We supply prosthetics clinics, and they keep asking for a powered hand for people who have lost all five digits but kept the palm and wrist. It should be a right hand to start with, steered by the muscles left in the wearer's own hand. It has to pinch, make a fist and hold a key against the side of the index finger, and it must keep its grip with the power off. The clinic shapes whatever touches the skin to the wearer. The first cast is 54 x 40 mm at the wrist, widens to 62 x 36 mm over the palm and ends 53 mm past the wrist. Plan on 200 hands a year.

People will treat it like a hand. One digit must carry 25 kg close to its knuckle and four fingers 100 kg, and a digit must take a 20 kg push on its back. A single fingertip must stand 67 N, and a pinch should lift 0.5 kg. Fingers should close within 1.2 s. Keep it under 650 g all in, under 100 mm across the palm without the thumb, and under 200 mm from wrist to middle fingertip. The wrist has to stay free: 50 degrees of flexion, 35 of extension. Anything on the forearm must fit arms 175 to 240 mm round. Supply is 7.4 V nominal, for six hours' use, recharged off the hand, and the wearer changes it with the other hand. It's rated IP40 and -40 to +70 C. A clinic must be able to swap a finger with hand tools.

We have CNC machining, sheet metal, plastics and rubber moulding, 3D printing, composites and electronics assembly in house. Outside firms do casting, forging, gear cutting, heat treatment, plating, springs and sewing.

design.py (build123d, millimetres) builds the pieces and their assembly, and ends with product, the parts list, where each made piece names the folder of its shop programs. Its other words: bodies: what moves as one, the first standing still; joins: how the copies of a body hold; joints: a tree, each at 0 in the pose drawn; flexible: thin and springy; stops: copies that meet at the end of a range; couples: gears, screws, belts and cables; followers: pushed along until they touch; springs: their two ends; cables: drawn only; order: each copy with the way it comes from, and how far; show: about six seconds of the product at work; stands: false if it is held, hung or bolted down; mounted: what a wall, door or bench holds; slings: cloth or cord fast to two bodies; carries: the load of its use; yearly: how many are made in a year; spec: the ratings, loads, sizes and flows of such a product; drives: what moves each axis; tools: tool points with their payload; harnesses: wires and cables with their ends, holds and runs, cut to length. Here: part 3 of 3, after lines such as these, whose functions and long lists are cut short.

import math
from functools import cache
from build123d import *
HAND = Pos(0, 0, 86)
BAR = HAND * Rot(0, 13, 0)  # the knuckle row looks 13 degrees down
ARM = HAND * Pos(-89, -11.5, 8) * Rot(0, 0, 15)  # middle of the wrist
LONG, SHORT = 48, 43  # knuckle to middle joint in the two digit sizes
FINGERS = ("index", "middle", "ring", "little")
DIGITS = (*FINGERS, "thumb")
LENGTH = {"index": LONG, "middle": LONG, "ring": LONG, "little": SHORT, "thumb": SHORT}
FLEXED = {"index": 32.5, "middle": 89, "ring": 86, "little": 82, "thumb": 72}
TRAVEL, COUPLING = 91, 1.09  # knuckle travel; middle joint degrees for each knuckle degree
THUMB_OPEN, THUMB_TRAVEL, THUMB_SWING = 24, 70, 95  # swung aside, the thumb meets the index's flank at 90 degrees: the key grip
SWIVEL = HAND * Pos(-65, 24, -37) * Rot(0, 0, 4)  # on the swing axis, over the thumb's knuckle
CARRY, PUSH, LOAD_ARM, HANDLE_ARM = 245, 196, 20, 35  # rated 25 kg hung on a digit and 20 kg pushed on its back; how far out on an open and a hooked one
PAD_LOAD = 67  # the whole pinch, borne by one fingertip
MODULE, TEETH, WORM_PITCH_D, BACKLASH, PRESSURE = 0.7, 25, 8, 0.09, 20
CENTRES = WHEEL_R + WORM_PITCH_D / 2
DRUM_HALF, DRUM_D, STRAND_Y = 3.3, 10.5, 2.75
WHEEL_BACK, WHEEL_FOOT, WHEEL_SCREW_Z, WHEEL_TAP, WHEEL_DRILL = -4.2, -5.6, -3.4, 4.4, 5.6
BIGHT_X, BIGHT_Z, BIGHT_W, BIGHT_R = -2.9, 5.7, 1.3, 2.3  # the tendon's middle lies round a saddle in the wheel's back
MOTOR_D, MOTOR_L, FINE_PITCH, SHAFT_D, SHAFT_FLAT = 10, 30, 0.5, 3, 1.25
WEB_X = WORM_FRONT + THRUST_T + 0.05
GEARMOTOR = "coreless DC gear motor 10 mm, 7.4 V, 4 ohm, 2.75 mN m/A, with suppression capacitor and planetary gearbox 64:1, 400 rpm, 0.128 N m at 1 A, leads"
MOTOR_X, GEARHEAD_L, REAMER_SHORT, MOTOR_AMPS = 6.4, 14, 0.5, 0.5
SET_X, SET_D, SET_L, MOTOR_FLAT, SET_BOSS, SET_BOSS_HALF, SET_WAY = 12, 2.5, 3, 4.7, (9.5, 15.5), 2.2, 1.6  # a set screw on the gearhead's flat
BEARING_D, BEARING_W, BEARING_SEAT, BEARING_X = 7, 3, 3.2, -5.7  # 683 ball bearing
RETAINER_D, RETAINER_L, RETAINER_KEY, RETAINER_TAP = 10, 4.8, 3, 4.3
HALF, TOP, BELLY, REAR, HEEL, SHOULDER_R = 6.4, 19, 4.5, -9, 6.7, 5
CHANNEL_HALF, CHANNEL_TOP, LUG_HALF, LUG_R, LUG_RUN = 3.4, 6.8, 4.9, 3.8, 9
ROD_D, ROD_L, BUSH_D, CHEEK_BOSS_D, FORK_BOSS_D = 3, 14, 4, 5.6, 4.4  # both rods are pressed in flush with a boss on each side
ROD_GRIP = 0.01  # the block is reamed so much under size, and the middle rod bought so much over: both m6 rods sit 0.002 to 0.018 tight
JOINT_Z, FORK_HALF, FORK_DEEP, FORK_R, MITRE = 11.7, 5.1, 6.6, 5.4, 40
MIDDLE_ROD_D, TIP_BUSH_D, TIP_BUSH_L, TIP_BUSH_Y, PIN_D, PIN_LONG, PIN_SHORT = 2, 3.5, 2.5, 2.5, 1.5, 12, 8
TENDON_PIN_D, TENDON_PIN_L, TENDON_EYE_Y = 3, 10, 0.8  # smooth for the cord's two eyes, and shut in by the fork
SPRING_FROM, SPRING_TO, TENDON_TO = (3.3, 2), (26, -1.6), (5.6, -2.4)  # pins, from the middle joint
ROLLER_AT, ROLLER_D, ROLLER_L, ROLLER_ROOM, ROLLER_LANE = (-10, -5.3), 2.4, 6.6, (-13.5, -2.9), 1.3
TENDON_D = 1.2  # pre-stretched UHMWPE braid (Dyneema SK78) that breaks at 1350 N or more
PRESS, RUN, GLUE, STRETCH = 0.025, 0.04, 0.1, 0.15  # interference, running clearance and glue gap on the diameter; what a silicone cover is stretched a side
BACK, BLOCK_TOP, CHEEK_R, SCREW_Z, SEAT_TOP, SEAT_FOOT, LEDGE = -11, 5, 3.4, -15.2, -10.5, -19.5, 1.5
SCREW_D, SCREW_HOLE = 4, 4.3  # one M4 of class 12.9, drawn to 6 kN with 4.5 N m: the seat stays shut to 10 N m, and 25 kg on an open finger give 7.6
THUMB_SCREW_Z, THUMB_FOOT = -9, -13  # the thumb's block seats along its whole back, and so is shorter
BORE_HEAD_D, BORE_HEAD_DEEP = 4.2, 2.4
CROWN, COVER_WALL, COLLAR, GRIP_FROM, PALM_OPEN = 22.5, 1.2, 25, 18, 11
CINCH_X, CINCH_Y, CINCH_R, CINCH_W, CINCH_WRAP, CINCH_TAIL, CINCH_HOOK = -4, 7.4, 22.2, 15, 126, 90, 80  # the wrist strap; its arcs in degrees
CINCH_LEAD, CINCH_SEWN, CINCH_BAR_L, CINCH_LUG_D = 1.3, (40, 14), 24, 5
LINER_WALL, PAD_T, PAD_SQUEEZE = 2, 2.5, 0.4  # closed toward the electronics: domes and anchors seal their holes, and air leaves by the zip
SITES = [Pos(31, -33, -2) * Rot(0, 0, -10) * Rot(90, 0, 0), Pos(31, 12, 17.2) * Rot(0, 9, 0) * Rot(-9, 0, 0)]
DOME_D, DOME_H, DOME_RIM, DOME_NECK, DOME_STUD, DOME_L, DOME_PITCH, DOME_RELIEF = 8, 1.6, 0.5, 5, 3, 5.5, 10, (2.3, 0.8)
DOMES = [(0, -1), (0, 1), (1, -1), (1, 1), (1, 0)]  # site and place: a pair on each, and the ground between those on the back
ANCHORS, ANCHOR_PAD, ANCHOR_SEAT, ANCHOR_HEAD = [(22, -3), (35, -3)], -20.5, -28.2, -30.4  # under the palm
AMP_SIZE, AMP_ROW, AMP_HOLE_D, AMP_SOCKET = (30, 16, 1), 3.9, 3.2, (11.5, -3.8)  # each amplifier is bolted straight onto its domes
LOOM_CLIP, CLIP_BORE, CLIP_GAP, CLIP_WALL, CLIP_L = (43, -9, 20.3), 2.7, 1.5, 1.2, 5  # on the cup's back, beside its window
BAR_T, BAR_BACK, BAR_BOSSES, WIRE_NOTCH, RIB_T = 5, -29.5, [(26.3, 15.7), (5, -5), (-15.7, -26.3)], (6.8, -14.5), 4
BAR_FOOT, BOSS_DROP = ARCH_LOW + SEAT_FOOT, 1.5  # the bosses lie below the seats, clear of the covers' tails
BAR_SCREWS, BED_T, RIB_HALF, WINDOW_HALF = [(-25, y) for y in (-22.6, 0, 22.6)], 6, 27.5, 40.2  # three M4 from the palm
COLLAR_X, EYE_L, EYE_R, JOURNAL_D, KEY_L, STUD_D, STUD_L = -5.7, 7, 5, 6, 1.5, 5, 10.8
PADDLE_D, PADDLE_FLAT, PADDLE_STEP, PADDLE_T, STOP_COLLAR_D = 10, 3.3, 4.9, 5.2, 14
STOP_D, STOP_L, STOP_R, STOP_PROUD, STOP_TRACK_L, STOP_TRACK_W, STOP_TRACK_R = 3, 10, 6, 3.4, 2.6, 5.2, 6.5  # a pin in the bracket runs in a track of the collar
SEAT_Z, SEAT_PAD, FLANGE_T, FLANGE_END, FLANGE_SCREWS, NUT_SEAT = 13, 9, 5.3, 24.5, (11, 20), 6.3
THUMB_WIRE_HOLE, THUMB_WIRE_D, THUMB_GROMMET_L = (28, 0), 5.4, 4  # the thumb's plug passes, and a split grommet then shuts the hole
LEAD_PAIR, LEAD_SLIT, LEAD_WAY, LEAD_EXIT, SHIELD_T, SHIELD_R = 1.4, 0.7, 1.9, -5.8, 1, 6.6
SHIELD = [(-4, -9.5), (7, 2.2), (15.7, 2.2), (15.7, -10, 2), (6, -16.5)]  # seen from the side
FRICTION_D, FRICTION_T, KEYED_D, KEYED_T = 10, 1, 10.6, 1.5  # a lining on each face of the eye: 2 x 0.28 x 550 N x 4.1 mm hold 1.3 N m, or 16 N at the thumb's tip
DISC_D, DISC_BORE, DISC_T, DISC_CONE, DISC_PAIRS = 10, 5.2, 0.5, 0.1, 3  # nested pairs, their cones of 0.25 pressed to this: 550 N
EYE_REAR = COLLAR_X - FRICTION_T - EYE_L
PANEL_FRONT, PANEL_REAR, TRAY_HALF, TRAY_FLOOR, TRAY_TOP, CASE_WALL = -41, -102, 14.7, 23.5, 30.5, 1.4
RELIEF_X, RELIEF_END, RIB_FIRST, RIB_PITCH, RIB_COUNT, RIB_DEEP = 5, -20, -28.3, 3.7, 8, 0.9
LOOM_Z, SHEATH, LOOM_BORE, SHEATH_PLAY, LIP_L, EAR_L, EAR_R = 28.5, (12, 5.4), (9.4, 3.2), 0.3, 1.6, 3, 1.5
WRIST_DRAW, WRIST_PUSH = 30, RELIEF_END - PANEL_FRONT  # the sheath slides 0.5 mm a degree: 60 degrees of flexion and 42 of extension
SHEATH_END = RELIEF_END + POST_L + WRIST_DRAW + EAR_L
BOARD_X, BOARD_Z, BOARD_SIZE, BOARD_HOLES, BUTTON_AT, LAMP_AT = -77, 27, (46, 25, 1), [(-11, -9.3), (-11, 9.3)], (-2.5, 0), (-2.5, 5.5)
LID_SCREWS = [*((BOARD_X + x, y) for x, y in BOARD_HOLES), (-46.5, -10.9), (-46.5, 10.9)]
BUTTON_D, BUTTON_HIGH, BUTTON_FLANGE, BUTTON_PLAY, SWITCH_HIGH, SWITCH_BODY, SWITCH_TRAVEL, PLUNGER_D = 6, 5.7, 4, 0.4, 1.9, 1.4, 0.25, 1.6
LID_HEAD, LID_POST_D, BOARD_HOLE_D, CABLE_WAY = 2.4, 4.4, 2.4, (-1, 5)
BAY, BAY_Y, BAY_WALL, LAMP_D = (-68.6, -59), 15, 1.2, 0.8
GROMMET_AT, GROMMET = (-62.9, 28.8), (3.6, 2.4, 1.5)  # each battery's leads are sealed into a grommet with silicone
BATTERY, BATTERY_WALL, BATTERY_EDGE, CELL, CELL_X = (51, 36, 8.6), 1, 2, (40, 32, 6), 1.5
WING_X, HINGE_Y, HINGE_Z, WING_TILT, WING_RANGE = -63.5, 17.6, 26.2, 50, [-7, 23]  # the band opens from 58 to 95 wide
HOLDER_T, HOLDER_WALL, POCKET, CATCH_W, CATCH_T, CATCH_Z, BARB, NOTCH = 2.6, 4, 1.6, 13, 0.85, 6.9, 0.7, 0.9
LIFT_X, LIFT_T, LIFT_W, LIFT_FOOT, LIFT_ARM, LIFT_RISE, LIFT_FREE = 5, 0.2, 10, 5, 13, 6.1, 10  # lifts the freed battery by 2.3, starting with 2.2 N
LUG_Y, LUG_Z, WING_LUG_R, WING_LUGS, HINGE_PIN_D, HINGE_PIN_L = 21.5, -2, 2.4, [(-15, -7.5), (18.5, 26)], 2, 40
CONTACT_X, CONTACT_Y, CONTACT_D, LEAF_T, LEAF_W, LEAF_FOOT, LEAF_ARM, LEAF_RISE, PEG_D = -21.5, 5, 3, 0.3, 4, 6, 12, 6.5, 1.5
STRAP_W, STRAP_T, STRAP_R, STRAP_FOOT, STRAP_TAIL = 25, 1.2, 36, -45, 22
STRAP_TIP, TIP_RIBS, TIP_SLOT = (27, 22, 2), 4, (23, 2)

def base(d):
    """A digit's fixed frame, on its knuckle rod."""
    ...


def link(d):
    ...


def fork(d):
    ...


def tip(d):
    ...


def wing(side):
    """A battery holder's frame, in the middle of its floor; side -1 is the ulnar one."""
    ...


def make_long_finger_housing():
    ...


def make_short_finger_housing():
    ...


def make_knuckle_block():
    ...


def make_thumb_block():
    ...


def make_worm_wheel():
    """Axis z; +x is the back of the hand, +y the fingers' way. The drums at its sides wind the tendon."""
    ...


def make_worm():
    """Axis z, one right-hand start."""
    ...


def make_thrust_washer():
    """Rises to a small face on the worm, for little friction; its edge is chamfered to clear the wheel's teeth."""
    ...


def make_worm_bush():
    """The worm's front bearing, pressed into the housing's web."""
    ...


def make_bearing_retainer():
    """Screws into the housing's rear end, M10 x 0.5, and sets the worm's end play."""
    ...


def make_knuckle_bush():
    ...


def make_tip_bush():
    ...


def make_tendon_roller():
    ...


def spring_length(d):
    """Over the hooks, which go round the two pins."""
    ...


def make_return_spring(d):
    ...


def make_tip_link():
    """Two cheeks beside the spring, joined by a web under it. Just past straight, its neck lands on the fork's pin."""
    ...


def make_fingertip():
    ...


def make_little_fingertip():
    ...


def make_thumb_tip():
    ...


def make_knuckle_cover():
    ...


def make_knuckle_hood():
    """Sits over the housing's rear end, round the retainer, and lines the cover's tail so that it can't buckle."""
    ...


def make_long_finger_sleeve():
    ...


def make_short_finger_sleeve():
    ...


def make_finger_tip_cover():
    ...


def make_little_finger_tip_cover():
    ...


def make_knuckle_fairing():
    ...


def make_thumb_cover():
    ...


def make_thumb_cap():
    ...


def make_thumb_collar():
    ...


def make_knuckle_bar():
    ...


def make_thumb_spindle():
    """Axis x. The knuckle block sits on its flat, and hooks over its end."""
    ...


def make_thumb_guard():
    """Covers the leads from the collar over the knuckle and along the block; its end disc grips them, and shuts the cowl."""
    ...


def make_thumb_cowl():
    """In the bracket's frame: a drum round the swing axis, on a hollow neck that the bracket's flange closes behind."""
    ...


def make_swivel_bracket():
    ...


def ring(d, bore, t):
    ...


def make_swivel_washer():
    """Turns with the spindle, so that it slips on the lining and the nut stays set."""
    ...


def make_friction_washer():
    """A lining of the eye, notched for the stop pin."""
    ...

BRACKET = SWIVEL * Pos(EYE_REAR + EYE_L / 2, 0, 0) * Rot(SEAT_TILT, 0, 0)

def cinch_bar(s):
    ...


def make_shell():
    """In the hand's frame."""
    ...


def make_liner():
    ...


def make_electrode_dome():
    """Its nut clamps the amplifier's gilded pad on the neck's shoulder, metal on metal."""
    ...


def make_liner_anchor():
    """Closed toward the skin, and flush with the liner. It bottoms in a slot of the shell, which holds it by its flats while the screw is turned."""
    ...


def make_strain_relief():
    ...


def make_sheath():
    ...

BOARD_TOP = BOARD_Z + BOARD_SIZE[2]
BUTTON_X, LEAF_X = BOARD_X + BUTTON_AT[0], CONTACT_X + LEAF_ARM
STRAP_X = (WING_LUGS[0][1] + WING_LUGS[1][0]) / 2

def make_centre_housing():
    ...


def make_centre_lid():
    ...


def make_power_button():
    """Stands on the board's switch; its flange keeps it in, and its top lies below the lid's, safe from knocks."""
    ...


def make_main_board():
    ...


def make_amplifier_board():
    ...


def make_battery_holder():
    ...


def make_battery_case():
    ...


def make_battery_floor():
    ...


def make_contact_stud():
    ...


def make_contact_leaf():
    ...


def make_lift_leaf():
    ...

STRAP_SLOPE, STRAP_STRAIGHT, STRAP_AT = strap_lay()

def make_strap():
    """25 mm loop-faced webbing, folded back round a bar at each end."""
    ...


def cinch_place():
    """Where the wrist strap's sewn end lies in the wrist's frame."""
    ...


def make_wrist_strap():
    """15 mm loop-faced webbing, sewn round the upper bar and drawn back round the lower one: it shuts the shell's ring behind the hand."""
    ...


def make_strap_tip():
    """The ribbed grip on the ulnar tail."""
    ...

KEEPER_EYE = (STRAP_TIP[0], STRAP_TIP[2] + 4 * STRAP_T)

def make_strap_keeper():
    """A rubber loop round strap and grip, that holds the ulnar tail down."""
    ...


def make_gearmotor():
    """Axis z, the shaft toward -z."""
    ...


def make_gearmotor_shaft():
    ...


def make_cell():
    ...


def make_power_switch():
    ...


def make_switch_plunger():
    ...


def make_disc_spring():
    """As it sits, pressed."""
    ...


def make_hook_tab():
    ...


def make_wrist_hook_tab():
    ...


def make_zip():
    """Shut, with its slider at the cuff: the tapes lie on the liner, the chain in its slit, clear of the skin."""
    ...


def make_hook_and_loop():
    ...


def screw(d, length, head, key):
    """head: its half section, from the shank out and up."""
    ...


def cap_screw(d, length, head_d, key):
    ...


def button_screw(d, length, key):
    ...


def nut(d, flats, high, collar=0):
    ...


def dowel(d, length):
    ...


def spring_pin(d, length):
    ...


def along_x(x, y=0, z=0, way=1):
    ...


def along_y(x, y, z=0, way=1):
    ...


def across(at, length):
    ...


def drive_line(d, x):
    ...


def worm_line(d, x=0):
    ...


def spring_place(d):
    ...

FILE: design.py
def dome_place(site, k, z):
    return ARM * SITES[site] * Pos(k * DOME_PITCH, 0, z)


def disc_place(k):
    """The pairs face each way in turn, the last with its inner edge on the nut."""
    high, turn = 2 * DISC_T + DISC_CONE, k // 2 % 2
    return SWIVEL * along_x(EYE_REAR - FRICTION_T - KEYED_T - (k // 2 + turn) * high, way=-1) * Rot(180 * turn, 0, 0) * Pos(0, 0, k % 2 * DISC_T)


def leaf_place(side, s):
    return wing(side) * Pos(LEAF_X + LEAF_FOOT, s * CONTACT_Y, -POCKET) * Rot(0, 0, 180)


SIDES, DOWN = (-1, 1), Rot(180, 0, 0)

if __name__ == "__main__":
    long_housing, short_housing, knuckle_block = make_long_finger_housing(), make_short_finger_housing(), make_knuckle_block()
    wheel, worm, thrust_washer, retainer = make_worm_wheel(), make_worm(), make_thrust_washer(), make_bearing_retainer()
    knuckle_bush, tip_bush, roller = make_knuckle_bush(), make_tip_bush(), make_tendon_roller()
    gearmotor, shaft, finger_core, fairing = make_gearmotor(), make_gearmotor_shaft(), make_fingertip(), make_knuckle_fairing()
    knuckle_cover, long_sleeve, tip_cover = make_knuckle_cover(), make_long_finger_sleeve(), make_finger_tip_cover()
    dome, anchor, amplifier, worm_bush, hood = make_electrode_dome(), make_liner_anchor(), make_amplifier_board(), make_worm_bush(), make_knuckle_hood()
    holder, case, floor, cell = make_battery_holder(), make_battery_case(), make_battery_floor(), make_cell()
    stud, leaf, lift_leaf, lining, disc = make_contact_stud(), make_contact_leaf(), make_lift_leaf(), make_friction_washer(), make_disc_spring()
    inner_ring, outer_ring = ring(4.3, SHAFT_D, BEARING_W), ring(BEARING_D, 4.6, BEARING_W)
    tendon_pin, set_screw, bracket_nut = dowel(TENDON_PIN_D, TENDON_PIN_L), screw(SET_D, SET_L, [(SET_D / 2, 0)], 1.3), nut(4, 7, 3.2)
    rod, middle_rod, hinge_pin = dowel(ROD_D, ROD_L), dowel(MIDDLE_ROD_D + ROD_GRIP, ROD_L), spring_pin(HINGE_PIN_D, HINGE_PIN_L)
    fork_pin, long_pin, short_pin, dome_nut = spring_pin(PIN_D, ROD_L), spring_pin(PIN_D, PIN_LONG), spring_pin(PIN_D, PIN_SHORT), nut(3, 5.5, 1.5)
    m2x8, m4x12 = cap_screw(2, 8, 3.8, 1.5), cap_screw(SCREW_D, 12, 7, 3)
    tip_link, cinch_pin, grommet = make_tip_link(), spring_pin(HINGE_PIN_D, CINCH_BAR_L), ring(*GROMMET)
    m3x6_button, m4x12_button, m4x16_button = button_screw(3, 6, 2), button_screw(4, 12, 2.5), button_screw(4, 16, 2.5)
    lid_screw = screw(2.2, 6.5, [(1.1, 0), (2.1, 0), (2.1, 1.06), (1.4, 1.83)], 1.5)
    assembly = Compound(children=[
        HAND * make_shell(),  # Shell-1
        ARM * make_liner(),  # Liner-1
        ARM * make_zip(),  # Zip-1
        ARM * cinch_place() * make_wrist_strap(),  # Wrist strap-1
        ARM * Pos(CINCH_X, CINCH_Y) * make_wrist_hook_tab(),  # Wrist hook tab-1
        *[ARM * along_x(*cinch_bar(s)) * cinch_pin for s in SIDES],  # Wrist strap bar
        BAR * make_knuckle_bar(),  # Knuckle bar-1
        *[BAR * Pos(x, y, BAR_FOOT - BED_T) * DOWN * m4x12_button for x, y in BAR_SCREWS],  # Bar screw
        *[base(d) * knuckle_block for d in FINGERS],  # Knuckle block
        base("thumb") * make_thumb_block(),  # Thumb block-1
        *[base(d) * along_x(BACK - BAR_T, 0, SCREW_Z, -1) * m4x12 for d in FINGERS],  # Knuckle screw
        base("thumb") * along_x(BACK - PADDLE_T, 0, THUMB_SCREW_Z, -1) * m4x12_button,  # Thumb block screw-1
        *[base(d) * along_y(0, 0) * wheel for d in DIGITS],  # Worm wheel
        *[base(d) * along_x(BACK + BORE_HEAD_DEEP, 0, WHEEL_SCREW_Z, -1) * m2x8 for d in DIGITS],  # Wheel screw
        *[base(d) * across((0, 0), ROD_L) * rod for d in DIGITS],  # Knuckle rod
        *[base(d) * fairing for d in FINGERS],  # Knuckle fairing
        *[link(d) * long_housing for d in DIGITS if LENGTH[d] == LONG],  # Long finger housing
        *[link(d) * short_housing for d in DIGITS if LENGTH[d] == SHORT],  # Short finger housing
        *[link(d) * along_y(0, s * CHANNEL_HALF, 0, s) * knuckle_bush for d in DIGITS for s in SIDES],  # Knuckle bush
        *[drive_line(d, MOTOR_X) * gearmotor for d in DIGITS],  # Gearmotor
        *[worm_line(d) * shaft for d in DIGITS],  # Gearmotor shaft
        *[worm_line(d) * worm for d in DIGITS],  # Worm
        *[link(d) * Pos(SET_X, 0, CENTRES - MOTOR_FLAT - SET_L) * DOWN * set_screw for d in DIGITS],  # Motor screw
        *[drive_line(d, WEB_X) * DOWN * worm_bush for d in DIGITS],  # Worm bush
        *[drive_line(d, BEARING_X) * thrust_washer for d in DIGITS],  # Thrust washer
        *[drive_line(d, BEARING_X - BEARING_SEAT) * inner_ring for d in DIGITS],  # Worm bearing inner ring
        *[drive_line(d, BEARING_X - BEARING_SEAT) * outer_ring for d in DIGITS],  # Worm bearing outer ring
        *[drive_line(d, BEARING_X) * retainer for d in DIGITS],  # Bearing retainer
        *[fork(d) * across((0, 0), ROD_L) * middle_rod for d in DIGITS],  # Middle rod
        *[fork(d) * across(SPRING_FROM, ROD_L) * fork_pin for d in DIGITS],  # Fork pin
        *[fork(d) * across(ROLLER_AT, PIN_LONG) * long_pin for d in FINGERS],  # Roller pin
        *[fork(d) * across(ROLLER_AT, ROLLER_L) * roller for d in FINGERS],  # Tendon roller
        *[tip(d) * tip_link for d in FINGERS],  # Tip link
        *[tip(d) * finger_core for d in FINGERS[:3]],  # Fingertip
        tip("little") * make_little_fingertip(),  # Little fingertip-1
        *[tip(d) * along_y(0, s * TIP_BUSH_Y, 0, s) * tip_bush for d in FINGERS for s in SIDES],  # Tip bush
        *[tip(d) * across(SPRING_TO, PIN_SHORT) * short_pin for d in FINGERS],  # Anchor pin
        *[tip(d) * across(TENDON_TO, TENDON_PIN_L) * tendon_pin for d in FINGERS],  # Tendon pin
        spring_place("index") * make_return_spring("index"),  # Index return spring-1
        spring_place("middle") * make_return_spring("middle"),  # Middle return spring-1
        spring_place("ring") * make_return_spring("ring"),  # Ring return spring-1
        spring_place("little") * make_return_spring("little"),  # Little return spring-1
        *[link(d) * hood for d in FINGERS],  # Knuckle hood
        *[link(d) * knuckle_cover for d in FINGERS],  # Knuckle cover
        *[link(d) * long_sleeve for d in FINGERS[:3]],  # Long finger sleeve
        link("little") * make_short_finger_sleeve(),  # Short finger sleeve-1
        *[tip(d) * tip_cover for d in FINGERS[:3]],  # Finger tip cover
        tip("little") * make_little_finger_tip_cover(),  # Little finger tip cover-1
        link("thumb") * make_thumb_tip(),  # Thumb tip-1
        link("thumb") * make_thumb_cover(),  # Thumb cover-1
        link("thumb") * make_thumb_collar(),  # Thumb collar-1
        link("thumb") * make_thumb_cap(),  # Thumb cap-1
        SWIVEL * make_thumb_spindle(),  # Thumb spindle-1
        SWIVEL * make_thumb_guard(),  # Thumb guard-1
        BRACKET * make_thumb_cowl(),  # Thumb cowl-1
        BRACKET * Pos(*THUMB_WIRE_HOLE, SEAT_Z) * ring(THUMB_WIRE_D + 2 * STRETCH, LEAD_PAIR, THUMB_GROMMET_L),  # Thumb grommet-1
        BRACKET * make_swivel_bracket(),  # Swivel bracket-1
        BRACKET * along_x(EYE_L / 2 + STOP_PROUD, 0, STOP_R, -1) * dowel(STOP_D, STOP_L),  # Stop pin-1
        *[BRACKET * along_x(s * EYE_L / 2, way=s) * lining for s in SIDES],  # Friction washer
        SWIVEL * along_x(EYE_REAR - FRICTION_T, way=-1) * make_swivel_washer(),  # Swivel washer-1
        *[disc_place(k) * disc for k in range(2 * DISC_PAIRS)],  # Disc spring
        disc_place(2 * DISC_PAIRS - 1) * Pos(0, 0, DISC_T + DISC_CONE) * nut(STUD_D, 8, 4.7, 1.5),  # Swivel nut-1
        *[BRACKET * Pos(x, 0, SEAT_Z + NUT_SEAT) * Rot(0, 0, 30) * bracket_nut for x in FLANGE_SCREWS],  # Bracket nut
        *[BRACKET * Pos(x, 0, SEAT_Z - FLANGE_T) * DOWN * m4x16_button for x in FLANGE_SCREWS],  # Bracket screw
        *[dome_place(*at, PAD_SQUEEZE - PAD_T) * dome for at in DOMES],  # Electrode dome
        *[dome_place(*at, AMP_SIZE[2]) * dome_nut for at in DOMES],  # Dome nut
        *[ARM * Pos(*at, ANCHOR_SEAT) * anchor for at in ANCHORS],  # Liner anchor
        *[ARM * Pos(*at, ANCHOR_HEAD) * DOWN * m3x6_button for at in ANCHORS],  # Anchor screw
        *[ARM * site * Pos(0, -AMP_ROW, 0) * amplifier for site in SITES],  # Amplifier board
        ARM * make_strain_relief(),  # Strain relief-1
        ARM * make_sheath(),  # Sheath-1
        ARM * make_centre_housing(),  # Centre housing-1
        *[ARM * along_y(GROMMET_AT[0], s * BAY_Y, GROMMET_AT[1], s) * grommet for s in SIDES],  # Lead grommet
        ARM * make_centre_lid(),  # Centre lid-1
        ARM * Pos(BOARD_X, 0, BOARD_Z) * make_main_board(),  # Main board-1
        ARM * Pos(BUTTON_X, 0, BOARD_TOP) * make_power_switch(),  # Power switch-1
        ARM * Pos(BUTTON_X, 0, BOARD_TOP) * make_switch_plunger(),  # Switch plunger-1
        ARM * Pos(BUTTON_X, 0, BOARD_TOP + SWITCH_HIGH) * make_power_button(),  # Power button-1
        *[ARM * Pos(x, y, TRAY_FLOOR + LID_HEAD) * DOWN * lid_screw for x, y in LID_SCREWS],  # Lid screw
        *[wing(side) * holder for side in SIDES],  # Battery holder
        *[wing(side) * along_x(STRAP_X - HINGE_PIN_L / 2, -side * LUG_Y, LUG_Z) * hinge_pin for side in SIDES],  # Holder pin
        *[wing(side) * along_x(STRAP_X - HINGE_PIN_L / 2, side * LUG_Y, LUG_Z) * hinge_pin for side in SIDES],  # Strap bar
        *[leaf_place(side, s) * leaf for side in SIDES for s in SIDES],  # Contact leaf
        *[wing(side) * Pos(LIFT_X, 0, -POCKET) * lift_leaf for side in SIDES],  # Lift leaf
        *[wing(side) * case for side in SIDES],  # Battery case
        *[wing(side) * floor for side in SIDES],  # Battery floor
        *[wing(side) * Pos(0, 0, BATTERY_WALL) * cell for side in SIDES],  # Cell
        *[wing(side) * Pos(CONTACT_X, s * CONTACT_Y, 0) * stud for side in SIDES for s in SIDES],  # Contact stud
        ARM * STRAP_AT * make_strap(),  # Strap-1
        ARM * STRAP_AT * make_hook_and_loop(),  # Hook and loop-1
        ARM * Pos(WING_X + STRAP_X, 0, STRAP_FOOT + STRAP_R) * make_hook_tab(),  # Hook tab-1
        ARM * STRAP_AT * DOWN * make_strap_tip(),  # Strap tip-1
        ARM * STRAP_AT * along_x(0, 0, KEEPER_EYE[1] / 2 - STRAP_TIP[2]) * Rot(0, 0, 90) * make_strap_keeper(),  # Strap keeper-1
    ])


# What moves, what holds, and the order of assembly


def spot(frame, x=0, y=0, z=0):
    return [round(v, 3) for v in (frame * Pos(x, y, z)).position]


def way(frame, x=0, y=0, z=0):
    return [round(v, 5) for v in ((frame * Pos(x, y, z)).position - frame.position).normalized()]


def copy(piece, d):
    return f"{piece}-{DIGITS.index(d) + 1}"


def pair(piece, k):
    return [f"{piece}-{2 * k + 1}", f"{piece}-{2 * k + 2}"]


def copies(piece, count):
    return [f"{piece}-{k + 1}" for k in range(count)]


def put(what, frame, direction, travel):
    return {"put": [what] if isinstance(what, str) else what, "from": way(frame, *direction), "travel": travel}


def rolled_on(cover):
    return {"put": [cover], "in_place": "threaded"}  # stretched and rolled on over the digit's tip


def moves(frame, *steps):
    return [[round(v * Vector(step).length, 3) for v in way(frame, *step)] for step in steps]


X, Y, Z, BEHIND, ASIDE, BELOW = (1, 0, 0), (0, 1, 0), (0, 0, 1), (-1, 0, 0), (0, -1, 0), (0, 0, -1)
BLOCK = dict(zip(DIGITS, [*copies("Knuckle block", 4), "Thumb block-1"]))
BLOCK_SCREW = dict(zip(DIGITS, [*copies("Knuckle screw", 4), "Thumb block screw-1"]))
HOUSING = dict(zip(DIGITS, copies("Long finger housing", 3) + copies("Short finger housing", 2)))
CORE = dict(zip(DIGITS, [*copies("Fingertip", 3), "Little fingertip-1", "Thumb tip-1"]))
TIP_SKIN = dict(zip(DIGITS, [*copies("Finger tip cover", 3), "Little finger tip cover-1", "Thumb cover-1"]))
SLEEVE = dict(zip(DIGITS, [*copies("Long finger sleeve", 3), "Short finger sleeve-1", "Thumb collar-1"]))
BELLOWS = dict(zip(DIGITS, [*copies("Knuckle cover", 4), "Thumb cap-1"]))  # one cover for all fingers: its ribs gather as a finger opens
SPRING = {d: f"{d.title()} return spring-1" for d in FINGERS}  # one and the same spring, drawn at each finger's stretch
# Ranges run from stop to stop; in an empty fist the little finger meets the palm 4 degrees sooner, the others 1 or 2
RANGE = {d: [-FLEXED[d], TRAVEL - FLEXED[d]] for d in FINGERS} | {"thumb": [THUMB_OPEN - FLEXED["thumb"], THUMB_OPEN + THUMB_TRAVEL - FLEXED["thumb"]]}
WINGS = ("ulnar wing", "radial wing")

bodies = {
    "socket": [],
    "thumb swivel": [
        "Thumb spindle-1", "Swivel washer-1", *copies("Disc spring", 2 * DISC_PAIRS), "Swivel nut-1", BLOCK["thumb"], "Thumb block screw-1",
        "Thumb guard-1", *(copy(p, "thumb") for p in ("Worm wheel", "Wheel screw", "Knuckle rod")),
    ],
    "band": ["Sheath-1", "Centre housing-1", "Centre lid-1", "Main board-1", "Power switch-1", *copies("Lid screw", 4), *copies("Lead grommet", 2)],
    "button": ["Power button-1"], "plunger": ["Switch plunger-1"],
}
push = {"type": "slide", "on": "band", "at": spot(ARM, BUTTON_X, 0, BOARD_TOP), "axis": way(ARM, *BELOW)}
joints = [
    {
        "name": "thumb swing", "type": "hinge", "on": "socket", "moves": "thumb swivel", "at": spot(BRACKET), "axis": way(SWIVEL, 1),
        "range": [0, THUMB_SWING], "holds_by": ["Swivel washer-1", "Friction washer-1"],
    },
    {  # the wearer's wrist draws the sheath in and out; both rubber pieces also bend with it
        "name": "wrist", "type": "slide", "on": "socket", "moves": "band", "at": spot(ARM, RELIEF_END, 0, LOOM_Z), "axis": way(ARM, *X),
        "range": [-WRIST_DRAW, WRIST_PUSH], "holds_by": "hand",
    },
    {"name": "power button", **push, "moves": "button", "range": [-BUTTON_PLAY, SWITCH_TRAVEL], "holds_by": "hand"},
    {"name": "power switch", **push, "moves": "plunger", "range": [0, SWITCH_TRAVEL]},
]
stops = [{"joint": "thumb swing", "at": at, "between": ["Thumb spindle-1", "Stop pin-1"]} for at in (0, THUMB_SWING)]
stops += [{"joint": "wrist", "at": at, "between": [name, "Shell-1"]} for at, name in ((-WRIST_DRAW, "Sheath-1"), (WRIST_PUSH, "Centre housing-1"))]
stops += [{"joint": "power button", "at": -BUTTON_PLAY, "between": ["Power button-1", "Centre lid-1"]}]
stops += [{"joint": "power switch", "at": SWITCH_TRAVEL, "between": ["Switch plunger-1", "Power switch-1"]}]
joins, couples, drives, springs, tendons, order = [], [], [], [], [], []
for k, d in enumerate(DIGITS):
    one, bushes = lambda piece: copy(piece, d), pair("Knuckle bush", k)
    bodies[d] = [
        HOUSING[d], SLEEVE[d], BELLOWS[d], *bushes,
        *map(one, ("Gearmotor", "Motor screw", "Worm bush", "Thrust washer", "Worm bearing outer ring", "Bearing retainer", "Middle rod", "Fork pin")),
    ]
    bodies[f"{d} worm"] = [*map(one, ("Gearmotor shaft", "Worm", "Worm bearing inner ring"))]
    joints += [
        {
            "name": f"{d} knuckle", "type": "hinge", "on": "socket" if d in FINGERS else "thumb swivel", "moves": d, "at": spot(base(d)),
            "axis": way(base(d), *Y), "range": RANGE[d], "holds_by": [one("Worm"), one("Worm wheel")],
        },
        {"name": f"{d} worm", "type": "hinge", "on": d, "moves": f"{d} worm", "at": spot(drive_line(d, 0)), "axis": way(link(d), *X)},
    ]
    stops += [{"joint": f"{d} knuckle", "at": at, "between": [HOUSING[d], BLOCK[d]]} for at in RANGE[d]]
    couples += [{"follows": f"{d} worm", "drive": f"{d} knuckle", "ratio": TEETH, "between": [one("Worm"), one("Worm wheel")]}]
    # Peak: the gearmotor's 0.128 N m at the bridge's mean of 1 A, through 25:1 at 31 % (greased mesh and bronze bearings, friction 0.1); rated: at 0.5 A
    drives += [{"joint": f"{d} knuckle", "by": [one("Gearmotor"), one("Gearmotor shaft")], "rated": 0.48, "peak": 0.98, "speed": 95}]
    joins += [[HOUSING[d], other, "press"] for other in (*bushes, *map(one, ("Worm bush", "Middle rod", "Fork pin")))] + [[one("Knuckle rod"), BLOCK[d], "press"]]
    joins += [[one(screwed), HOUSING[d], "glue"] for screwed in ("Bearing retainer", "Motor screw")]  # thread lock
    joins += [[one("Wheel screw"), one("Worm wheel"), "glue"], [BLOCK_SCREW[d], BLOCK[d], "glue"]]  # thread lock
    order += [{"group": f"{d} base", "steps": [{"put": [BLOCK[d]]}, put(one("Worm wheel"), base(d), X, 15), put(one("Wheel screw"), base(d), BEHIND, 12)]}]
    steps = [
        {"put": [HOUSING[d]]}, put(bushes[0], link(d), ASIDE, 6), put(bushes[1], link(d), Y, 6),
        put(one("Worm bush"), link(d), BEHIND, 18), put([one("Gearmotor"), one("Gearmotor shaft")], link(d), X, 65),
        put(one("Motor screw"), link(d), BELOW, 8), *(put(one(name), link(d), BEHIND, 16) for name in ("Worm", "Thrust washer")),
        put([one("Worm bearing inner ring"), one("Worm bearing outer ring")], link(d), BEHIND, 8), put(one("Bearing retainer"), link(d), BEHIND, 8),
        put(f"@{d} base", link(d), BELOW, 20), put(one("Knuckle rod"), link(d), Y, 15),
    ]
    if d in FINGERS:
        tip_bushes = pair("Tip bush", k)
        bodies[d] += [one("Knuckle hood"), one("Roller pin"), one("Tendon roller")]  # the roller turns freely on its pin
        bodies[f"{d} tip"] = [CORE[d], TIP_SKIN[d], SPRING[d], *tip_bushes, *map(one, ("Tip link", "Anchor pin", "Tendon pin"))]
        joints += [{
            "name": f"{d} middle joint", "type": "hinge", "on": d, "moves": f"{d} tip", "at": spot(fork(d)), "axis": way(link(d), *Y),
            "range": [COUPLING * a for a in RANGE[d]],
        }]
        couples += [{"follows": f"{d} middle joint", "drive": f"{d} knuckle", "ratio": COUPLING, "cable": True}]  # the tendon keeps within 5 degrees of this
        springs += [{"copy": SPRING[d], "from": [d, spot(spring_place(d))], "to": [f"{d} tip", spot(spring_place(d), z=spring_length(d))]}]
        joins += [[HOUSING[d], one("Roller pin"), "press"], [CORE[d], one("Anchor pin"), "press"], [one("Tip link"), one("Tendon pin"), "glue"]]
        joins += [[HOUSING[d], SLEEVE[d], "press"], [HOUSING[d], BELLOWS[d], "press"], [CORE[d], TIP_SKIN[d], "press"]]  # they grip by their stretch
        joins += [[one("Knuckle fairing"), BLOCK[d], "glue"], [CORE[d], one("Tip link"), "glue"], *([one("Tip link"), bush, "press"] for bush in tip_bushes)]
        joins += [[one("Knuckle hood"), HOUSING[d], "glue"], [one("Knuckle hood"), BELLOWS[d], "press"]]
        for s in SIDES:  # the tendon's two strands: from the wheel's saddle, over the drum, past the boss, under the roller, to the tip's pin; their eyes are left undrawn
            y, over, under = s * STRAND_Y, (DRUM_D + TENDON_D) / 2, ROLLER_AT[1] - (ROLLER_D + TENDON_D) / 2
            fall = (JOINT_Z + under - over) / (LENGTH[d] + ROLLER_AT[0])
            tendons += [{
                "d": TENDON_D, "finish": "white braided UHMWPE cord",
                "through": [
                    ["socket", spot(base(d), BIGHT_X - TENDON_D / 2, 0, BIGHT_Z), way(base(d), 0, s)],
                    ["socket", spot(base(d), BIGHT_X + BIGHT_R, y, over), way(base(d), *X)], [d, spot(link(d), 0.5, y, over), way(link(d), *X)],
                    [d, spot(link(d), SET_X, s * (SET_BOSS_HALF + TENDON_D / 2), over + fall * SET_X), way(link(d), 1, 0, fall)],
                    [d, spot(fork(d), ROLLER_AT[0], s * ROLLER_LANE, under), way(link(d), *X)],
                    [f"{d} tip", spot(tip(d), TENDON_TO[0], s * TENDON_EYE_Y, TENDON_TO[1]), way(link(d), *X)],
                ],
            }]
        order += [{
            "group": f"{d} tip",
            "steps": [
                {"put": [one("Tip link")]}, put(tip_bushes[0], link(d), ASIDE, 8), put(tip_bushes[1], link(d), Y, 8), put(one("Tendon pin"), link(d), Y, 14),
                put(CORE[d], tip(d), X, 30), put(SPRING[d], spring_place(d), BELOW, 38), put(one("Anchor pin"), link(d), Y, 14),
            ],
        }]
        steps += [
            put(one("Tendon roller"), link(d), BELOW, 8), put(one("Roller pin"), link(d), Y, 15), put(f"@{d} tip", link(d), BELOW, 20),
            put([one("Middle rod"), one("Fork pin")], link(d), Y, 15), put(one("Knuckle hood"), link(d), BEHIND, 12),
            rolled_on(BELLOWS[d]), rolled_on(SLEEVE[d]),
            put(TIP_SKIN[d], tip(d), (1, 0, -0.2 if d == "little" else -0.03), 45), put(one("Knuckle fairing"), base(d), BEHIND, 35),
        ]
    else:
        bodies[d] += [CORE[d], TIP_SKIN[d]]
        joins += [[HOUSING[d], TIP_SKIN[d], "press"]]  # it grips by its stretch
        joins += [[CORE[d], one("Fork pin"), "press"], *([HOUSING[d], other, "glue"] for other in (CORE[d], SLEEVE[d], BELLOWS[d]))]
        steps += [
            put(SLEEVE[d], link(d), X, 50), put(CORE[d], link(d), X, 12), put([one("Middle rod"), one("Fork pin")], link(d), Y, 15),
            rolled_on(TIP_SKIN[d]), put(BELLOWS[d], link(d), BEHIND, 14), put("Thumb spindle-1", SWIVEL, Z, 12),
            put(BLOCK_SCREW[d], SWIVEL, Z, 14), put("Thumb guard-1", SWIVEL, ASIDE, 20),
        ]
    order += [{"group": d, "steps": steps}]

order += [
    {
        "group": "fingers",
        "steps": [
            {"put": ["Knuckle bar-1"]},
            *(step for d in FINGERS for step in (put(f"@{d}", BAR, X, 110), put(copy("Knuckle screw", d), BAR, BEHIND, 25))),
        ],
    },
    {
        "group": "liner",
        "steps": [
            {"put": ["Liner-1"]}, put("Zip-1", ARM, Y, 10),
            *(
                {"put": [name], "path": moves(ARM * SITES[site], (0, 0, -14)) + moves(ARM, (-85, 0, 0))}
                for name, (site, _) in zip(copies("Electrode dome", 5), DOMES)
            ),
            *(put(name, ARM * site, Z, 10) for name, site in zip(copies("Amplifier board", 2), SITES)),
            *(put(name, ARM * SITES[site], Z, 10) for name, (site, _) in zip(copies("Dome nut", 5), DOMES)),
        ],
    },
]
band = [{"put": ["Centre housing-1"]}, put("@controller", ARM, Z, 12), put(copies("Lead grommet", 2), ARM, Z, 6)]
order += [{"group": "controller", "steps": [{"put": ["Main board-1"]}, put(["Power switch-1", "Switch plunger-1"], ARM, Z, 4)]}]
for k, side in enumerate(SIDES):
    n, studs, leaves = k + 1, pair("Contact stud", k), pair("Contact leaf", k)
    bodies[WINGS[k]] = [
        *studs, *leaves, *(f"{piece}-{n}" for piece in ("Battery holder", "Lift leaf", "Holder pin", "Strap bar", "Battery case", "Battery floor", "Cell")),
    ]
    joints += [{
        "name": WINGS[k], "type": "hinge", "on": "band", "moves": WINGS[k], "at": spot(ARM, WING_X, side * HINGE_Y, HINGE_Z),
        "axis": way(ARM, -side), "range": WING_RANGE, "slack": True,
    }]
    order += [{
        "group": f"battery {n}",
        "steps": [
            {"put": [f"Battery floor-{n}"]}, put(studs, wing(side), Z, 5), put(f"Cell-{n}", wing(side), Z, 8),
            put(f"Battery case-{n}", wing(side), Z, 12),
        ],
    }]
    band += [put(f"Battery holder-{n}", wing(side), (0, side, 0), 10), put(f"Holder pin-{n}", ARM, X, 45), put([*leaves, f"Lift leaf-{n}"], wing(side), Z, 12)]
    joins += [
        [f"Battery floor-{n}", f"Battery case-{n}", "glue"], [f"Battery floor-{n}", f"Cell-{n}", "glue"],
        [f"Battery case-{n}", f"Battery holder-{n}", "snap"], *([f"Battery floor-{n}", s, "glue"] for s in studs),
        *([f"Cell-{n}", s, "solder"] for s in studs), *([f"Battery holder-{n}", s, "glue"] for s in leaves),
        [f"Holder pin-{n}", f"Battery holder-{n}", "press"], [f"Strap bar-{n}", f"Battery holder-{n}", "press"],
        [f"Lift leaf-{n}", f"Battery holder-{n}", "glue"],
    ]
bodies[WINGS[0]] += ["Strap-1", "Strap tip-1", "Strap keeper-1", "Hook and loop-1", "Hook tab-1"]  # the strap hangs from both wings

joins += [
    ["Stop pin-1", "Swivel bracket-1", "glue"], ["Power switch-1", "Main board-1", "solder"], ["Strain relief-1", "Shell-1", "glue"],
    ["Sheath-1", "Centre housing-1", "glue"], *([name, "Swivel bracket-1", "glue"] for name in copies("Friction washer", 2)),
    *(["Strap-1", f"{name}-1", "sew"] for name in ("Strap tip", "Strap keeper", "Hook and loop", "Hook tab")),
    ["Liner-1", "Zip-1", "sew"], ["Wrist strap-1", "Wrist hook tab-1", "sew"], *([name, "Shell-1", "press"] for name in copies("Wrist strap bar", 2)),
    ["Thumb guard-1", BLOCK["thumb"], "glue"], ["Thumb cowl-1", "Shell-1", "glue"], ["Thumb grommet-1", "Shell-1", "press"],
    *([name, "Centre housing-1", "glue"] for name in copies("Lead grommet", 2)),
]
locked = [
    *zip(copies("Dome nut", 5), copies("Electrode dome", 5)), *zip(copies("Bracket screw", 2), copies("Bracket nut", 2)),
    *zip(copies("Anchor screw", 2), copies("Liner anchor", 2)), *((name, "Knuckle bar-1") for name in copies("Bar screw", 3)),
]
joins += [[*two, "glue"] for two in locked]  # thread lock, since these clamp plastic
# The thumb goes in half swung, so that the track of its collar passes the bracket screws.
# The looms go in first: the fingers are plugged in front of the knuckle windows, thumb and liner at the wrist opening.
order += [
    {
        "group": "band",
        "steps": [
            *band, put("Strap-1", ARM, BELOW, 20), put(copies("Strap bar", 2), ARM, X, 45),
            put(["Hook and loop-1", "Hook tab-1", "Strap tip-1"], ARM, X, 30), {"put": ["Strap keeper-1"], "in_place": "threaded"},
        ],
    },
    {
        "group": "bracket",
        "steps": [
            {"put": ["Swivel bracket-1"]}, put("Stop pin-1", BRACKET, X, 10),
            *(put(name, BRACKET, (s, 0, 0), 6) for name, s in zip(copies("Friction washer", 2), SIDES)),
        ],
    },
    {"put": ["Shell-1"]}, {"put": copies("Bracket nut", 2), "path": moves(BRACKET, (0, 0, 28)) + moves(ARM, (-75, 0, 0))},
    put("@bracket", BRACKET, BELOW, 15), put(copies("Bracket screw", 2), BRACKET, BELOW, 20),
    {"put": ["Sheath-1"], "path": moves(ARM, (-13, 0, 0), (0, 0, 20))}, {"put": ["Strain relief-1"], "path": moves(ARM, (-4.3, 0, 0), (0, 0, 20))},
    put("@fingers", BAR, X, 80), put(copies("Bar screw", 3), BAR, BELOW, 40),
    {"put": ["@thumb"], "turn": {"at": spot(SWIVEL), "axis": way(SWIVEL, *X), "angle": THUMB_SWING / 2}, "path": moves(SWIVEL, (22, 0, 0), (0, 20, -20))},
    *(put(name, SWIVEL, BEHIND, 14) for name in ("Swivel washer-1", *copies("Disc spring", 2 * DISC_PAIRS), "Swivel nut-1")),
    {"put": ["Thumb grommet-1"], "path": moves(BRACKET, (0, 0, -5), (2, 0, 0), (0, 0, -8)) + moves(SWIVEL, (0, 30, 0))},
    {"put": ["Thumb cowl-1"], "path": moves(BRACKET, (2.5, 0, 0), (0, 0, -6)) + moves(SWIVEL, (0, 30, 0))},
    {"put": ["@liner"], "in_place": "opened"},  # folded lengthwise, it passes the wrist opening, and opens out in the cup
    {"put": copies("Liner anchor", 2), "path": moves(ARM, (0, 0, 16), (-80, 0, 0))}, put(copies("Anchor screw", 2), ARM, BELOW, 10),
    put("Wrist strap-1", ARM, Y, 25), put(copies("Wrist strap bar", 2), ARM, BEHIND, 30), put("Wrist hook tab-1", ARM, BEHIND, 20),
    {"put": ["@band"], "path": moves(ARM, (0, 0, -5), (-30, 0, 0))}, put("Power button-1", ARM, Z, 10), put("Centre lid-1", ARM, Z, 15),
    put(copies("Lid screw", 4), ARM, BELOW, 12),
    *(
        {
            **put(f"@battery {k + 1}", wing(side), (1, 0, 0.4), 12),
            "turn": {"at": spot(wing(side), -BATTERY[0] / 2, 0, 5), "axis": way(wing(side), *ASIDE), "angle": 11},
        }
        for k, side in enumerate(SIDES)
    ),
]


# Wiring

FINE, STOUT, BESIDE = "AWG30 flex", "AWG24 PTFE", HALF + 0.8
WIRE_SIDE = {"index": 1, "middle": -1, "ring": 1, "little": -1, "thumb": 1}
MOTOR_LANE, SENSOR_LANE, CORD_LANE, CORD_D = -2, 2.4, 0.4, 0.8
TO_KNUCKLE, KNUCKLE_LOOP, THUMB_RUNS = 36.5, 22, (43, 17, 13, 26)
PLUG_X, PLUG_Z, PLUG_Y = -32, 2, {"index": 22, "middle": 4, "ring": -4, "little": -17, "thumb": 13}  # the digits' plugs stand behind the knuckle bar
TO_PLUG, TO_CLIP = dict(zip(DIGITS, (60, 45, 45, 55, 75))), dict(zip(DIGITS, (70, 65, 62, 62, 80)))  # enough to draw each plug out of the shell
TO_AMPLIFIER, WRIST_LOOP = (114, 90), 63


def dab(on, frame, at, along):
    return {"by": "glue", "on": on, "at": spot(frame, *at), "along": way(frame, *along)}


def led(frame, *points):
    return [spot(frame, *p) for p in points]


def inline(d, out, mates):
    return {
        "by": "PicoBlade 2", "body": "socket", "at": spot(BAR, PLUG_X, PLUG_Y[d], PLUG_Z), "out": way(BAR, *out), "row": way(BAR, *Y), "mates": mates,
        "after": "@fingers" if d in FINGERS else "Swivel nut-1", "keyed": "a coloured sleeve for each digit",
    }


def motor_wires(d, start, first, end):
    return [
        [f"{d.upper()}_{pole}", f"{start}.{first + k}", f"{end}.{k + 1}", f"{FINE} {colour}", MOTOR_AMPS]
        for k, (pole, colour) in enumerate((("A", "red"), ("B", "black")))
    ]


def motor_lead(d):
    """From the motor's end cap back along the housing's slot, across the knuckle beside its pivot, and into the shell."""
    s, y, rear = WIRE_SIDE[d], WIRE_SIDE[d] * BESIDE, MOTOR_X + MOTOR_L
    ends = {
        "motor": {
            "on": copy("Gearmotor", d), "by": "lead", "at": spot(link(d), rear, s * 1.4, CENTRES), "out": way(link(d), *X), "row": way(link(d), *Z),
            "pitch": 0.75,
        },
        "plug": inline(d, BELOW, f"Motor loom.{d}") | {"fitted_in_place": True},
    }
    turn = led(link(d), (rear + 2.2, s * 3.5, CENTRES), (rear, s * (HALF - 0.75), CENTRES), (GRIP_FROM, s * (HALF - 0.75), CENTRES))
    if d in FINGERS:  # below the knuckle cover's tail
        holds = {"housing": dab(HOUSING[d], link(d), (8.5, y, 8.2), (-1, 0, -0.9)), "block": dab(BLOCK[d], base(d), (-8, y, -1), (-1, 0, -0.3))}
        runs = [
            ["motor", TO_KNUCKLE, *turn, "housing", KNUCKLE_LOOP, "block"],
            ["block", TO_PLUG[d], *led(base(d), (-12.5, y, -6), (-14, y, -11.5), (-18, y, -13.6), (-23, y - s, -13)), "plug"],
        ]
    else:  # under collar, guard and cowl all the way
        holds = {
            "housing": dab(HOUSING[d], link(d), (2.5, y, 8), (-0.4, 0, -1)), "block": dab(BLOCK[d], base(d), (-5.5, y, -5.5), (-1, 0, -0.8)),
            "guard": {"by": "Thumb guard-1", "at": spot(SWIVEL, SHIELD[2][0], LEAD_EXIT), "along": way(SWIVEL, *X), "after": "Thumb guard-1"},
            "palm": {
                "by": "Thumb grommet-1", "at": spot(BRACKET, *THUMB_WIRE_HOLE, SEAT_Z + THUMB_GROMMET_L / 2), "along": way(BRACKET, *Z),
                "after": "Thumb grommet-1",
            },
        }
        to_knuckle, over_knuckle, along_block, in_cowl = THUMB_RUNS
        coil = led(SWIVEL, (18.8, -4, -3.5), (18.6, 0, -4), (18.5, 2, -0.5), (18.3, -2.5, 4.5))
        runs = [
            ["motor", to_knuckle, *turn, "housing", over_knuckle, "block", along_block, "guard", in_cowl, *coil, "palm"],
            ["palm", TO_PLUG[d], *led(ARM, (50, 16, -21), (53, 29, -14), (53, 32, 2), (59, 24, 0), (62, 14, -10)), "plug"],
        ]
    return {
        "name": f"{d.title()} motor lead", "after": copy("Knuckle rod", d), "ends": ends, "holds": holds, "runs": runs,
        "wires": motor_wires(d, "plug", 1, "motor"),
    }


def loom(name, socket, lane):
    """From a socket of the main board through the sheath, in which it is potted; its loop for the wrist lies under the shell's hump."""
    return {
        "name": name, "after": "Sheath-1", "ends": {"board": {"board": "Main board-1", "ref": socket, "after": "@band"}}, "wires": [],
        "holds": {
            "sheath": dab("Sheath-1", ARM, (PANEL_FRONT + 2, lane, LOOM_Z), X),
            "mouth": dab("Sheath-1", ARM, (SHEATH_END - 1, lane, LOOM_Z), X),
        },
        "runs": [["board", 14, "sheath", SHEATH_END - PANEL_FRONT - 3, "mouth"]],
    }


motors, sensors = loom("Motor loom", "J1", MOTOR_LANE), loom("Sensor loom", "J2", SENSOR_LANE)
motors["holds"]["clip"] = {"by": "Shell-1", "at": spot(ARM, *LOOM_CLIP), "along": way(ARM, *X)}
motors["runs"] += [["mouth", WRIST_LOOP, *led(ARM, (21, MOTOR_LANE, LOOM_Z), (24, -8, 28), (21, -19, 24), (27, -25, 21), (32, -20, 22), (34, -11, 22)), "clip"]]
for k, d in enumerate(reversed(DIGITS)):
    motors["ends"][d] = inline(d, Z, f"{d.title()} motor lead.plug")
    turn = (TO_CLIP[d] + PLUG_Y[d]) / 2 - 17
    spare = led(BAR, (-44, -2, 16), (-44, turn, 11), (-38, turn, 11), (-35, PLUG_Y[d] + 4, 14))
    motors["runs"] += [{"via": ["clip", TO_CLIP[d], *spare, d], "cover": "twisted"}]
    motors["wires"] += motor_wires(d, "board", 2 * k + 1, d)

AMPLIFIER_WAYS = [
    [(24, SENSOR_LANE, LOOM_Z), (34, 10, 27), (47, 13, 24), (57, 4, 20), (58, -10, 15), (52, -24, 14), (55, -36, 8), (56, -41, 3)],
    [(24, SENSOR_LANE, LOOM_Z), (32, 14, 27), (44, 22, 21), (56, 22, 16), (62, 12, 16), (56, 5, 17)],
]
harnesses = [*map(motor_lead, DIGITS), motors, sensors]
for k, side in enumerate(SIDES):
    n, leaves = k + 1, pair("Contact leaf", k)
    sensors["ends"][f"amp{n}"] = {"board": f"Amplifier board-{n}", "ref": "J1", "keyed": "a coloured sleeve for each site"}
    sensors["runs"] += [{"via": ["mouth", TO_AMPLIFIER[k], *led(ARM, *AMPLIFIER_WAYS[k]), f"amp{n}"], "cover": "twisted"}]
    sensors["wires"] += [
        [net, f"board.{3 * k + pin}", f"amp{n}.{pin}", f"{FINE} {colour}", 0.01]
        for pin, net, colour in ((1, "+3V3", "orange"), (2, f"EMG{n}>EMG", "white"), (3, "GND", "blue"))
    ]
    poles, slant = ("VBAT", "MID") if k else ("GND", "MID"), way(ARM, 0.3, side, 0.15)
    tails = {
        net: {"on": name, "by": "solder", "at": spot(leaf_place(side, s), 0.8, 0, 0.7), "out": way(wing(side), *X)}
        for net, name, s in zip(poles[::side], leaves, SIDES)
    }
    harnesses += [{
        "name": f"Battery leads {n}", "after": leaves[1],
        "ends": {"board": {"board": "Main board-1", "ref": f"J{3 + k}", "out": slant}, **tails},
        "holds": {
            "grommet": {"by": f"Lead grommet-{n}", "at": spot(ARM, GROMMET_AT[0], side * (BAY_Y + GROMMET[2] / 2), GROMMET_AT[1]), "along": slant},
            "groove": dab(f"Battery holder-{n}", wing(side), (2, -side * 14, -POCKET / 2), Y),
        },
        "runs": [["board", 3.5, "grommet", 13.3, "groove"], *(["groove", 22 if s == side else 12.5, net] for net, s in zip(tails, SIDES))],
        "wires": [[net, f"board.{pin}", f"{net}.1", f"{STOUT} {'red' if pin == 2 - k else 'black'}", 2] for pin, net in enumerate(poles, 1)],
    }]

# An aramid cord, potted between the looms from end to end of the sheath, takes the pull at the wrist's stop
cord = {"d": CORD_D, "finish": "yellow braided cord", "through": [["band", spot(ARM, x, CORD_LANE, LOOM_Z), way(ARM, *X)] for x in (PANEL_FRONT - 2, SHEATH_END)]}


def made(material, finish, *names, **more):
    return {name: {"folder": name.lower().replace(" ", "_"), "material": material, "finish": finish, **more} for name in names}


def thread(male, d, pitch, start, end):
    return {"male": male, "d": d, "pitch": pitch, "from": start, "to": end}


product = {
    "name": "Powered partial-hand prosthesis",
    "yearly": 200,
    "pieces": {
        **made("PA12", "#121110 gloss paint", "Shell"),
        **made("silicone", "#c7a496 silicone", "Liner"),
        **made(
            "silicone", "#2c2d31 rubber", "Knuckle cover", "Long finger sleeve", "Short finger sleeve", "Finger tip cover",
            "Little finger tip cover", "Thumb cover", "Thumb cap",
        ),
        **made("rubber EPDM", "#2a2b2f rubber", "Strain relief", "Sheath", "Strap tip", "Strap keeper"),
        **made("phenolic laminate", "#5a3c26 plastic", "Friction washer"),
        **made("PA12", "#2c2d31 plastic", "Knuckle fairing", "Fingertip", "Little fingertip", "Thumb tip", "Thumb guard", "Thumb cowl"),
        **made("PA12", "#b9b0a4 plastic", "Thumb collar"),
        **made("PA12", "#34363c plastic", "Centre housing", "Centre lid", "Battery holder"),
        **made("PA12", "#8790a0 plastic", "Battery case", "Battery floor", "Power button"),
        **made(
            "aluminium 7075-T6", "black anodised aluminium", "Long finger housing", "Short finger housing",
            threads=[thread(False, RETAINER_D, FINE_PITCH, [REAR, 0, CENTRES], [REAR + RETAINER_TAP, 0, CENTRES])],
        ),
        **made("aluminium 7075-T6", "black anodised aluminium", "Knuckle block", "Thumb block", "Knuckle bar", "Swivel bracket", "Tip link", "Knuckle hood"),
        **made("bronze CuAl10", "bronze", "Worm wheel"),
        **made("phosphor bronze", "bronze", "Worm bush", "Thrust washer", "Knuckle bush", "Tip bush", "Tendon roller"),
        **made("stainless steel 420", "steel", "Worm", "Thumb spindle"),
        **made("stainless steel 303", "stainless steel", "Liner anchor"),
        **made("stainless steel 303", "stainless steel", "Bearing retainer", threads=[thread(True, RETAINER_D, FINE_PITCH, [0, 0, 0], [0, 0, -RETAINER_L])]),
        **made("stainless steel 304", "stainless steel", "Swivel washer", *(name[:-2] for name in SPRING.values())),
        **made("stainless steel 316", "gold", "Electrode dome"),
        **made("brass C360", "gold", "Contact stud"),
        **made("phosphor bronze", "gold", "Contact leaf", flexible=True),
        **made("phosphor bronze", "bronze", "Lift leaf", flexible=True),
        **made("fabric", "black fabric", "Strap", "Wrist strap"),
        **made("FR4", "green", "Main board", "Amplifier board"),
        "Gearmotor": {"bought": GEARMOTOR, "material": "steel", "finish": "steel", "grams": 13},
        "Gearmotor shaft": {"bought": GEARMOTOR, "material": "steel", "finish": "steel", "grams": 1},
        "Cell": {
            "bought": "lithium polymer pouch cell 603240, 3.7 V, 0.8 Ah, 8 C, with protection board and thermistor, nickel tabs",
            "material": "foil pouch, lithium polymer, nickel", "finish": "silver foil", "grams": 16,
        },
        **{
            name: {
                "bought": "KMR241G surface-mount push switch with return spring, 4 N, 32 V 50 mA", "material": "PA6", "finish": "black plastic",
                "grams": 0.03,
            }
            for name in ("Power switch", "Switch plunger")
        },
        "Disc spring": {
            "bought": f"disc spring DIN 2093 A, {DISC_D} x {DISC_BORE} x {DISC_T}, 325 N, stainless", "material": "stainless spring steel 301",
            "finish": "stainless steel", "grams": 0.22, "flexible": True,
        },
        **{
            name: {"bought": "hook tape, sew-on, with the loop pile that it grips", "material": "fabric", "finish": "black fabric", "grams": 0.3}
            for name in ("Hook tab", "Wrist hook tab")
        },
        "Zip": {"bought": "coil zip No. 3, closed end, 70 mm, polyester tape, locking slider", "material": "fabric", "finish": "#c7a496 fabric", "grams": 1.2},
        "Thumb grommet": {"bought": "split rubber grommet for a 5.4 mm hole, 1.4 mm bore", "material": "rubber EPDM", "finish": "black rubber", "grams": 0.1},
        "Lead grommet": {"bought": "rubber sleeve grommet 3.6 x 2.4 mm bore", "material": "rubber EPDM", "finish": "black rubber", "grams": 0.01},
        "Hook and loop": {"bought": "hook and loop tape, sew-on, mated pair", "material": "fabric", "finish": "black fabric", "grams": 0.3},
        **{
            name: {
                "bought": f"slotted spring pin ISO 8752 {d} x {length}, stainless", "material": "stainless spring steel 301",
                "finish": "stainless steel", "grams": round(0.0036 * d * d * length, 2),
            }
            for *names, d, length in (
                ("Fork pin", PIN_D, ROD_L), ("Roller pin", PIN_D, PIN_LONG), ("Anchor pin", PIN_D, PIN_SHORT),
                ("Holder pin", "Strap bar", HINGE_PIN_D, HINGE_PIN_L), ("Wrist strap bar", HINGE_PIN_D, CINCH_BAR_L),
            ) for name in names
        },
        **{
            name: {
                "bought": f"hardened dowel pin {kind} {d:g} m6 x {length}, stainless", "material": "hardened stainless steel 420", "finish": "steel",
                "grams": round(0.006 * d * d * length, 2),
            }
            for name, kind, d, length in (
                ("Knuckle rod", "ISO 8734", ROD_D, ROD_L), ("Middle rod", "oversize", MIDDLE_ROD_D + ROD_GRIP, ROD_L),
                ("Tendon pin", "ISO 8734", TENDON_PIN_D, TENDON_PIN_L), ("Stop pin", "ISO 8734", STOP_D, STOP_L),
            )
        },
        **{
            name: {"bought": size}
            for name, size in {
                "Worm bearing inner ring": "BEARING 683", "Worm bearing outer ring": "BEARING 683", "Knuckle screw": "ISO4762 M4x12 12.9",
                "Bar screw": "ISO7380 M4x12", "Wheel screw": "ISO4762 M2x8", "Bracket screw": "ISO7380 M4x16", "Anchor screw": "ISO7380 M3x6",
                "Lid screw": "TAPPING 2.2x6.5", "Bracket nut": "ISO4032 M4", "Swivel nut": "ISO7040 M5", "Dome nut": "ISO4035 M3",
                "Motor screw": "ISO4026 M2.5x3", "Thumb block screw": "ISO7380 M4x12 10.9",
            }.items()
        },
    },
    "bodies": bodies,
    "joins": joins,
    "joints": joints,
    "stops": stops,
    "followers": [{"joint": "power switch", "between": ["Switch plunger-1", "Power button-1"], "toward": -1}],
    "slings": [["Strap-1", *WINGS]],  # its tails are set anew for each size of arm
    "couples": couples,
    "drives": drives,
    "springs": springs,
    # 7.4 V, 5 A at most: two cells in series, through the holders' leaves and the battery leads to J3 and J4, then fuse F1
    # 3.3 V, 30 mA: regulator U2, for the controller U1 and, through J2 and the sensor loom, both amplifiers
    # five motors, 0.5 A each, and at stall 1 A in the mean, chopped at crests of 1.25 A: bridges U3 to U5, through J1 and the motor loom; their shunts tell the stall
    # electrodes: two domes under each amplifier, and the ground dome under the second; U1 sets each site's gain and notches out 50 and 60 Hz
    # power button SW1 puts the bridges to sleep; the worms hold the grip, so there is no brake, and there is no encoder
    "cables": [*tendons, cord],
    "harnesses": harnesses,
    "tools": [{"on": TIP_SKIN["index"], "at": spot(tip("index"), 38, 0, -6), "payload_kg": 0.5}],  # an estimate of what a pinch lifts; the thumb takes its share
    "order": order,
    "show": [
        {"move": {"index knuckle": 18, "thumb knuckle": 1}, "seconds": 0.6},  # pinch
        {"move": {f"{d} knuckle": RANGE[d][0] for d in DIGITS}, "seconds": 1.2},  # open
        {"move": {"thumb swing": 75}, "seconds": 0.8},
        {"move": {f"{d} knuckle": RANGE[d][1] - 12 for d in FINGERS}, "seconds": 1},  # fist
        {"move": {"thumb knuckle": 17.5}, "seconds": 0.8},  # key grip
        {"move": {"thumb knuckle": RANGE["thumb"][0] + 10}, "seconds": 0.7},
        {"move": {f"{d} knuckle": RANGE[d][0] + 10 for d in FINGERS} | {"thumb swing": 0}, "seconds": 1.1},
        {"move": {f"{d} knuckle": 0 for d in DIGITS}, "seconds": 1.2},
    ],
    "carries": [{"on": [HOUSING["middle"]], "newtons": CARRY, "way": way(link("middle"), *Z)}],
    "stands": False,
    "mounted": ["Liner-1", "Centre housing-1"],  # the wearer's hand fills the liner, and the strap holds the band on the forearm
    "spec": {
        "grams": 603,
        "ip": 40,
        "volts": 7.4, "run_hours": 6, "celsius": [-40, 70],
        "loads": [
            *(
                {"on": HOUSING[d], "newtons": CARRY, "way": way(link(d), *Z), "at": spot(link(d), arm, 0, BELLY)}
                for d, arm in (("middle", HANDLE_ARM), ("index", LOAD_ARM), ("thumb", LOAD_ARM))
            ),
            {"on": CORE["index"], "newtons": PAD_LOAD, "way": way(tip("index"), *Z), "at": spot(tip("index"), 37, 0, -4)},
            {"on": HOUSING["ring"], "newtons": PUSH, "way": way(link("ring"), *BELOW), "at": spot(link("ring"), LOAD_ARM, 0, TOP)},
            {"on": "Knuckle bar-1", "newtons": len(FINGERS) * CARRY, "way": way(BAR, *X), "at": spot(BAR, BACK, 0, -LOAD_ARM)},
        ],
    },
}
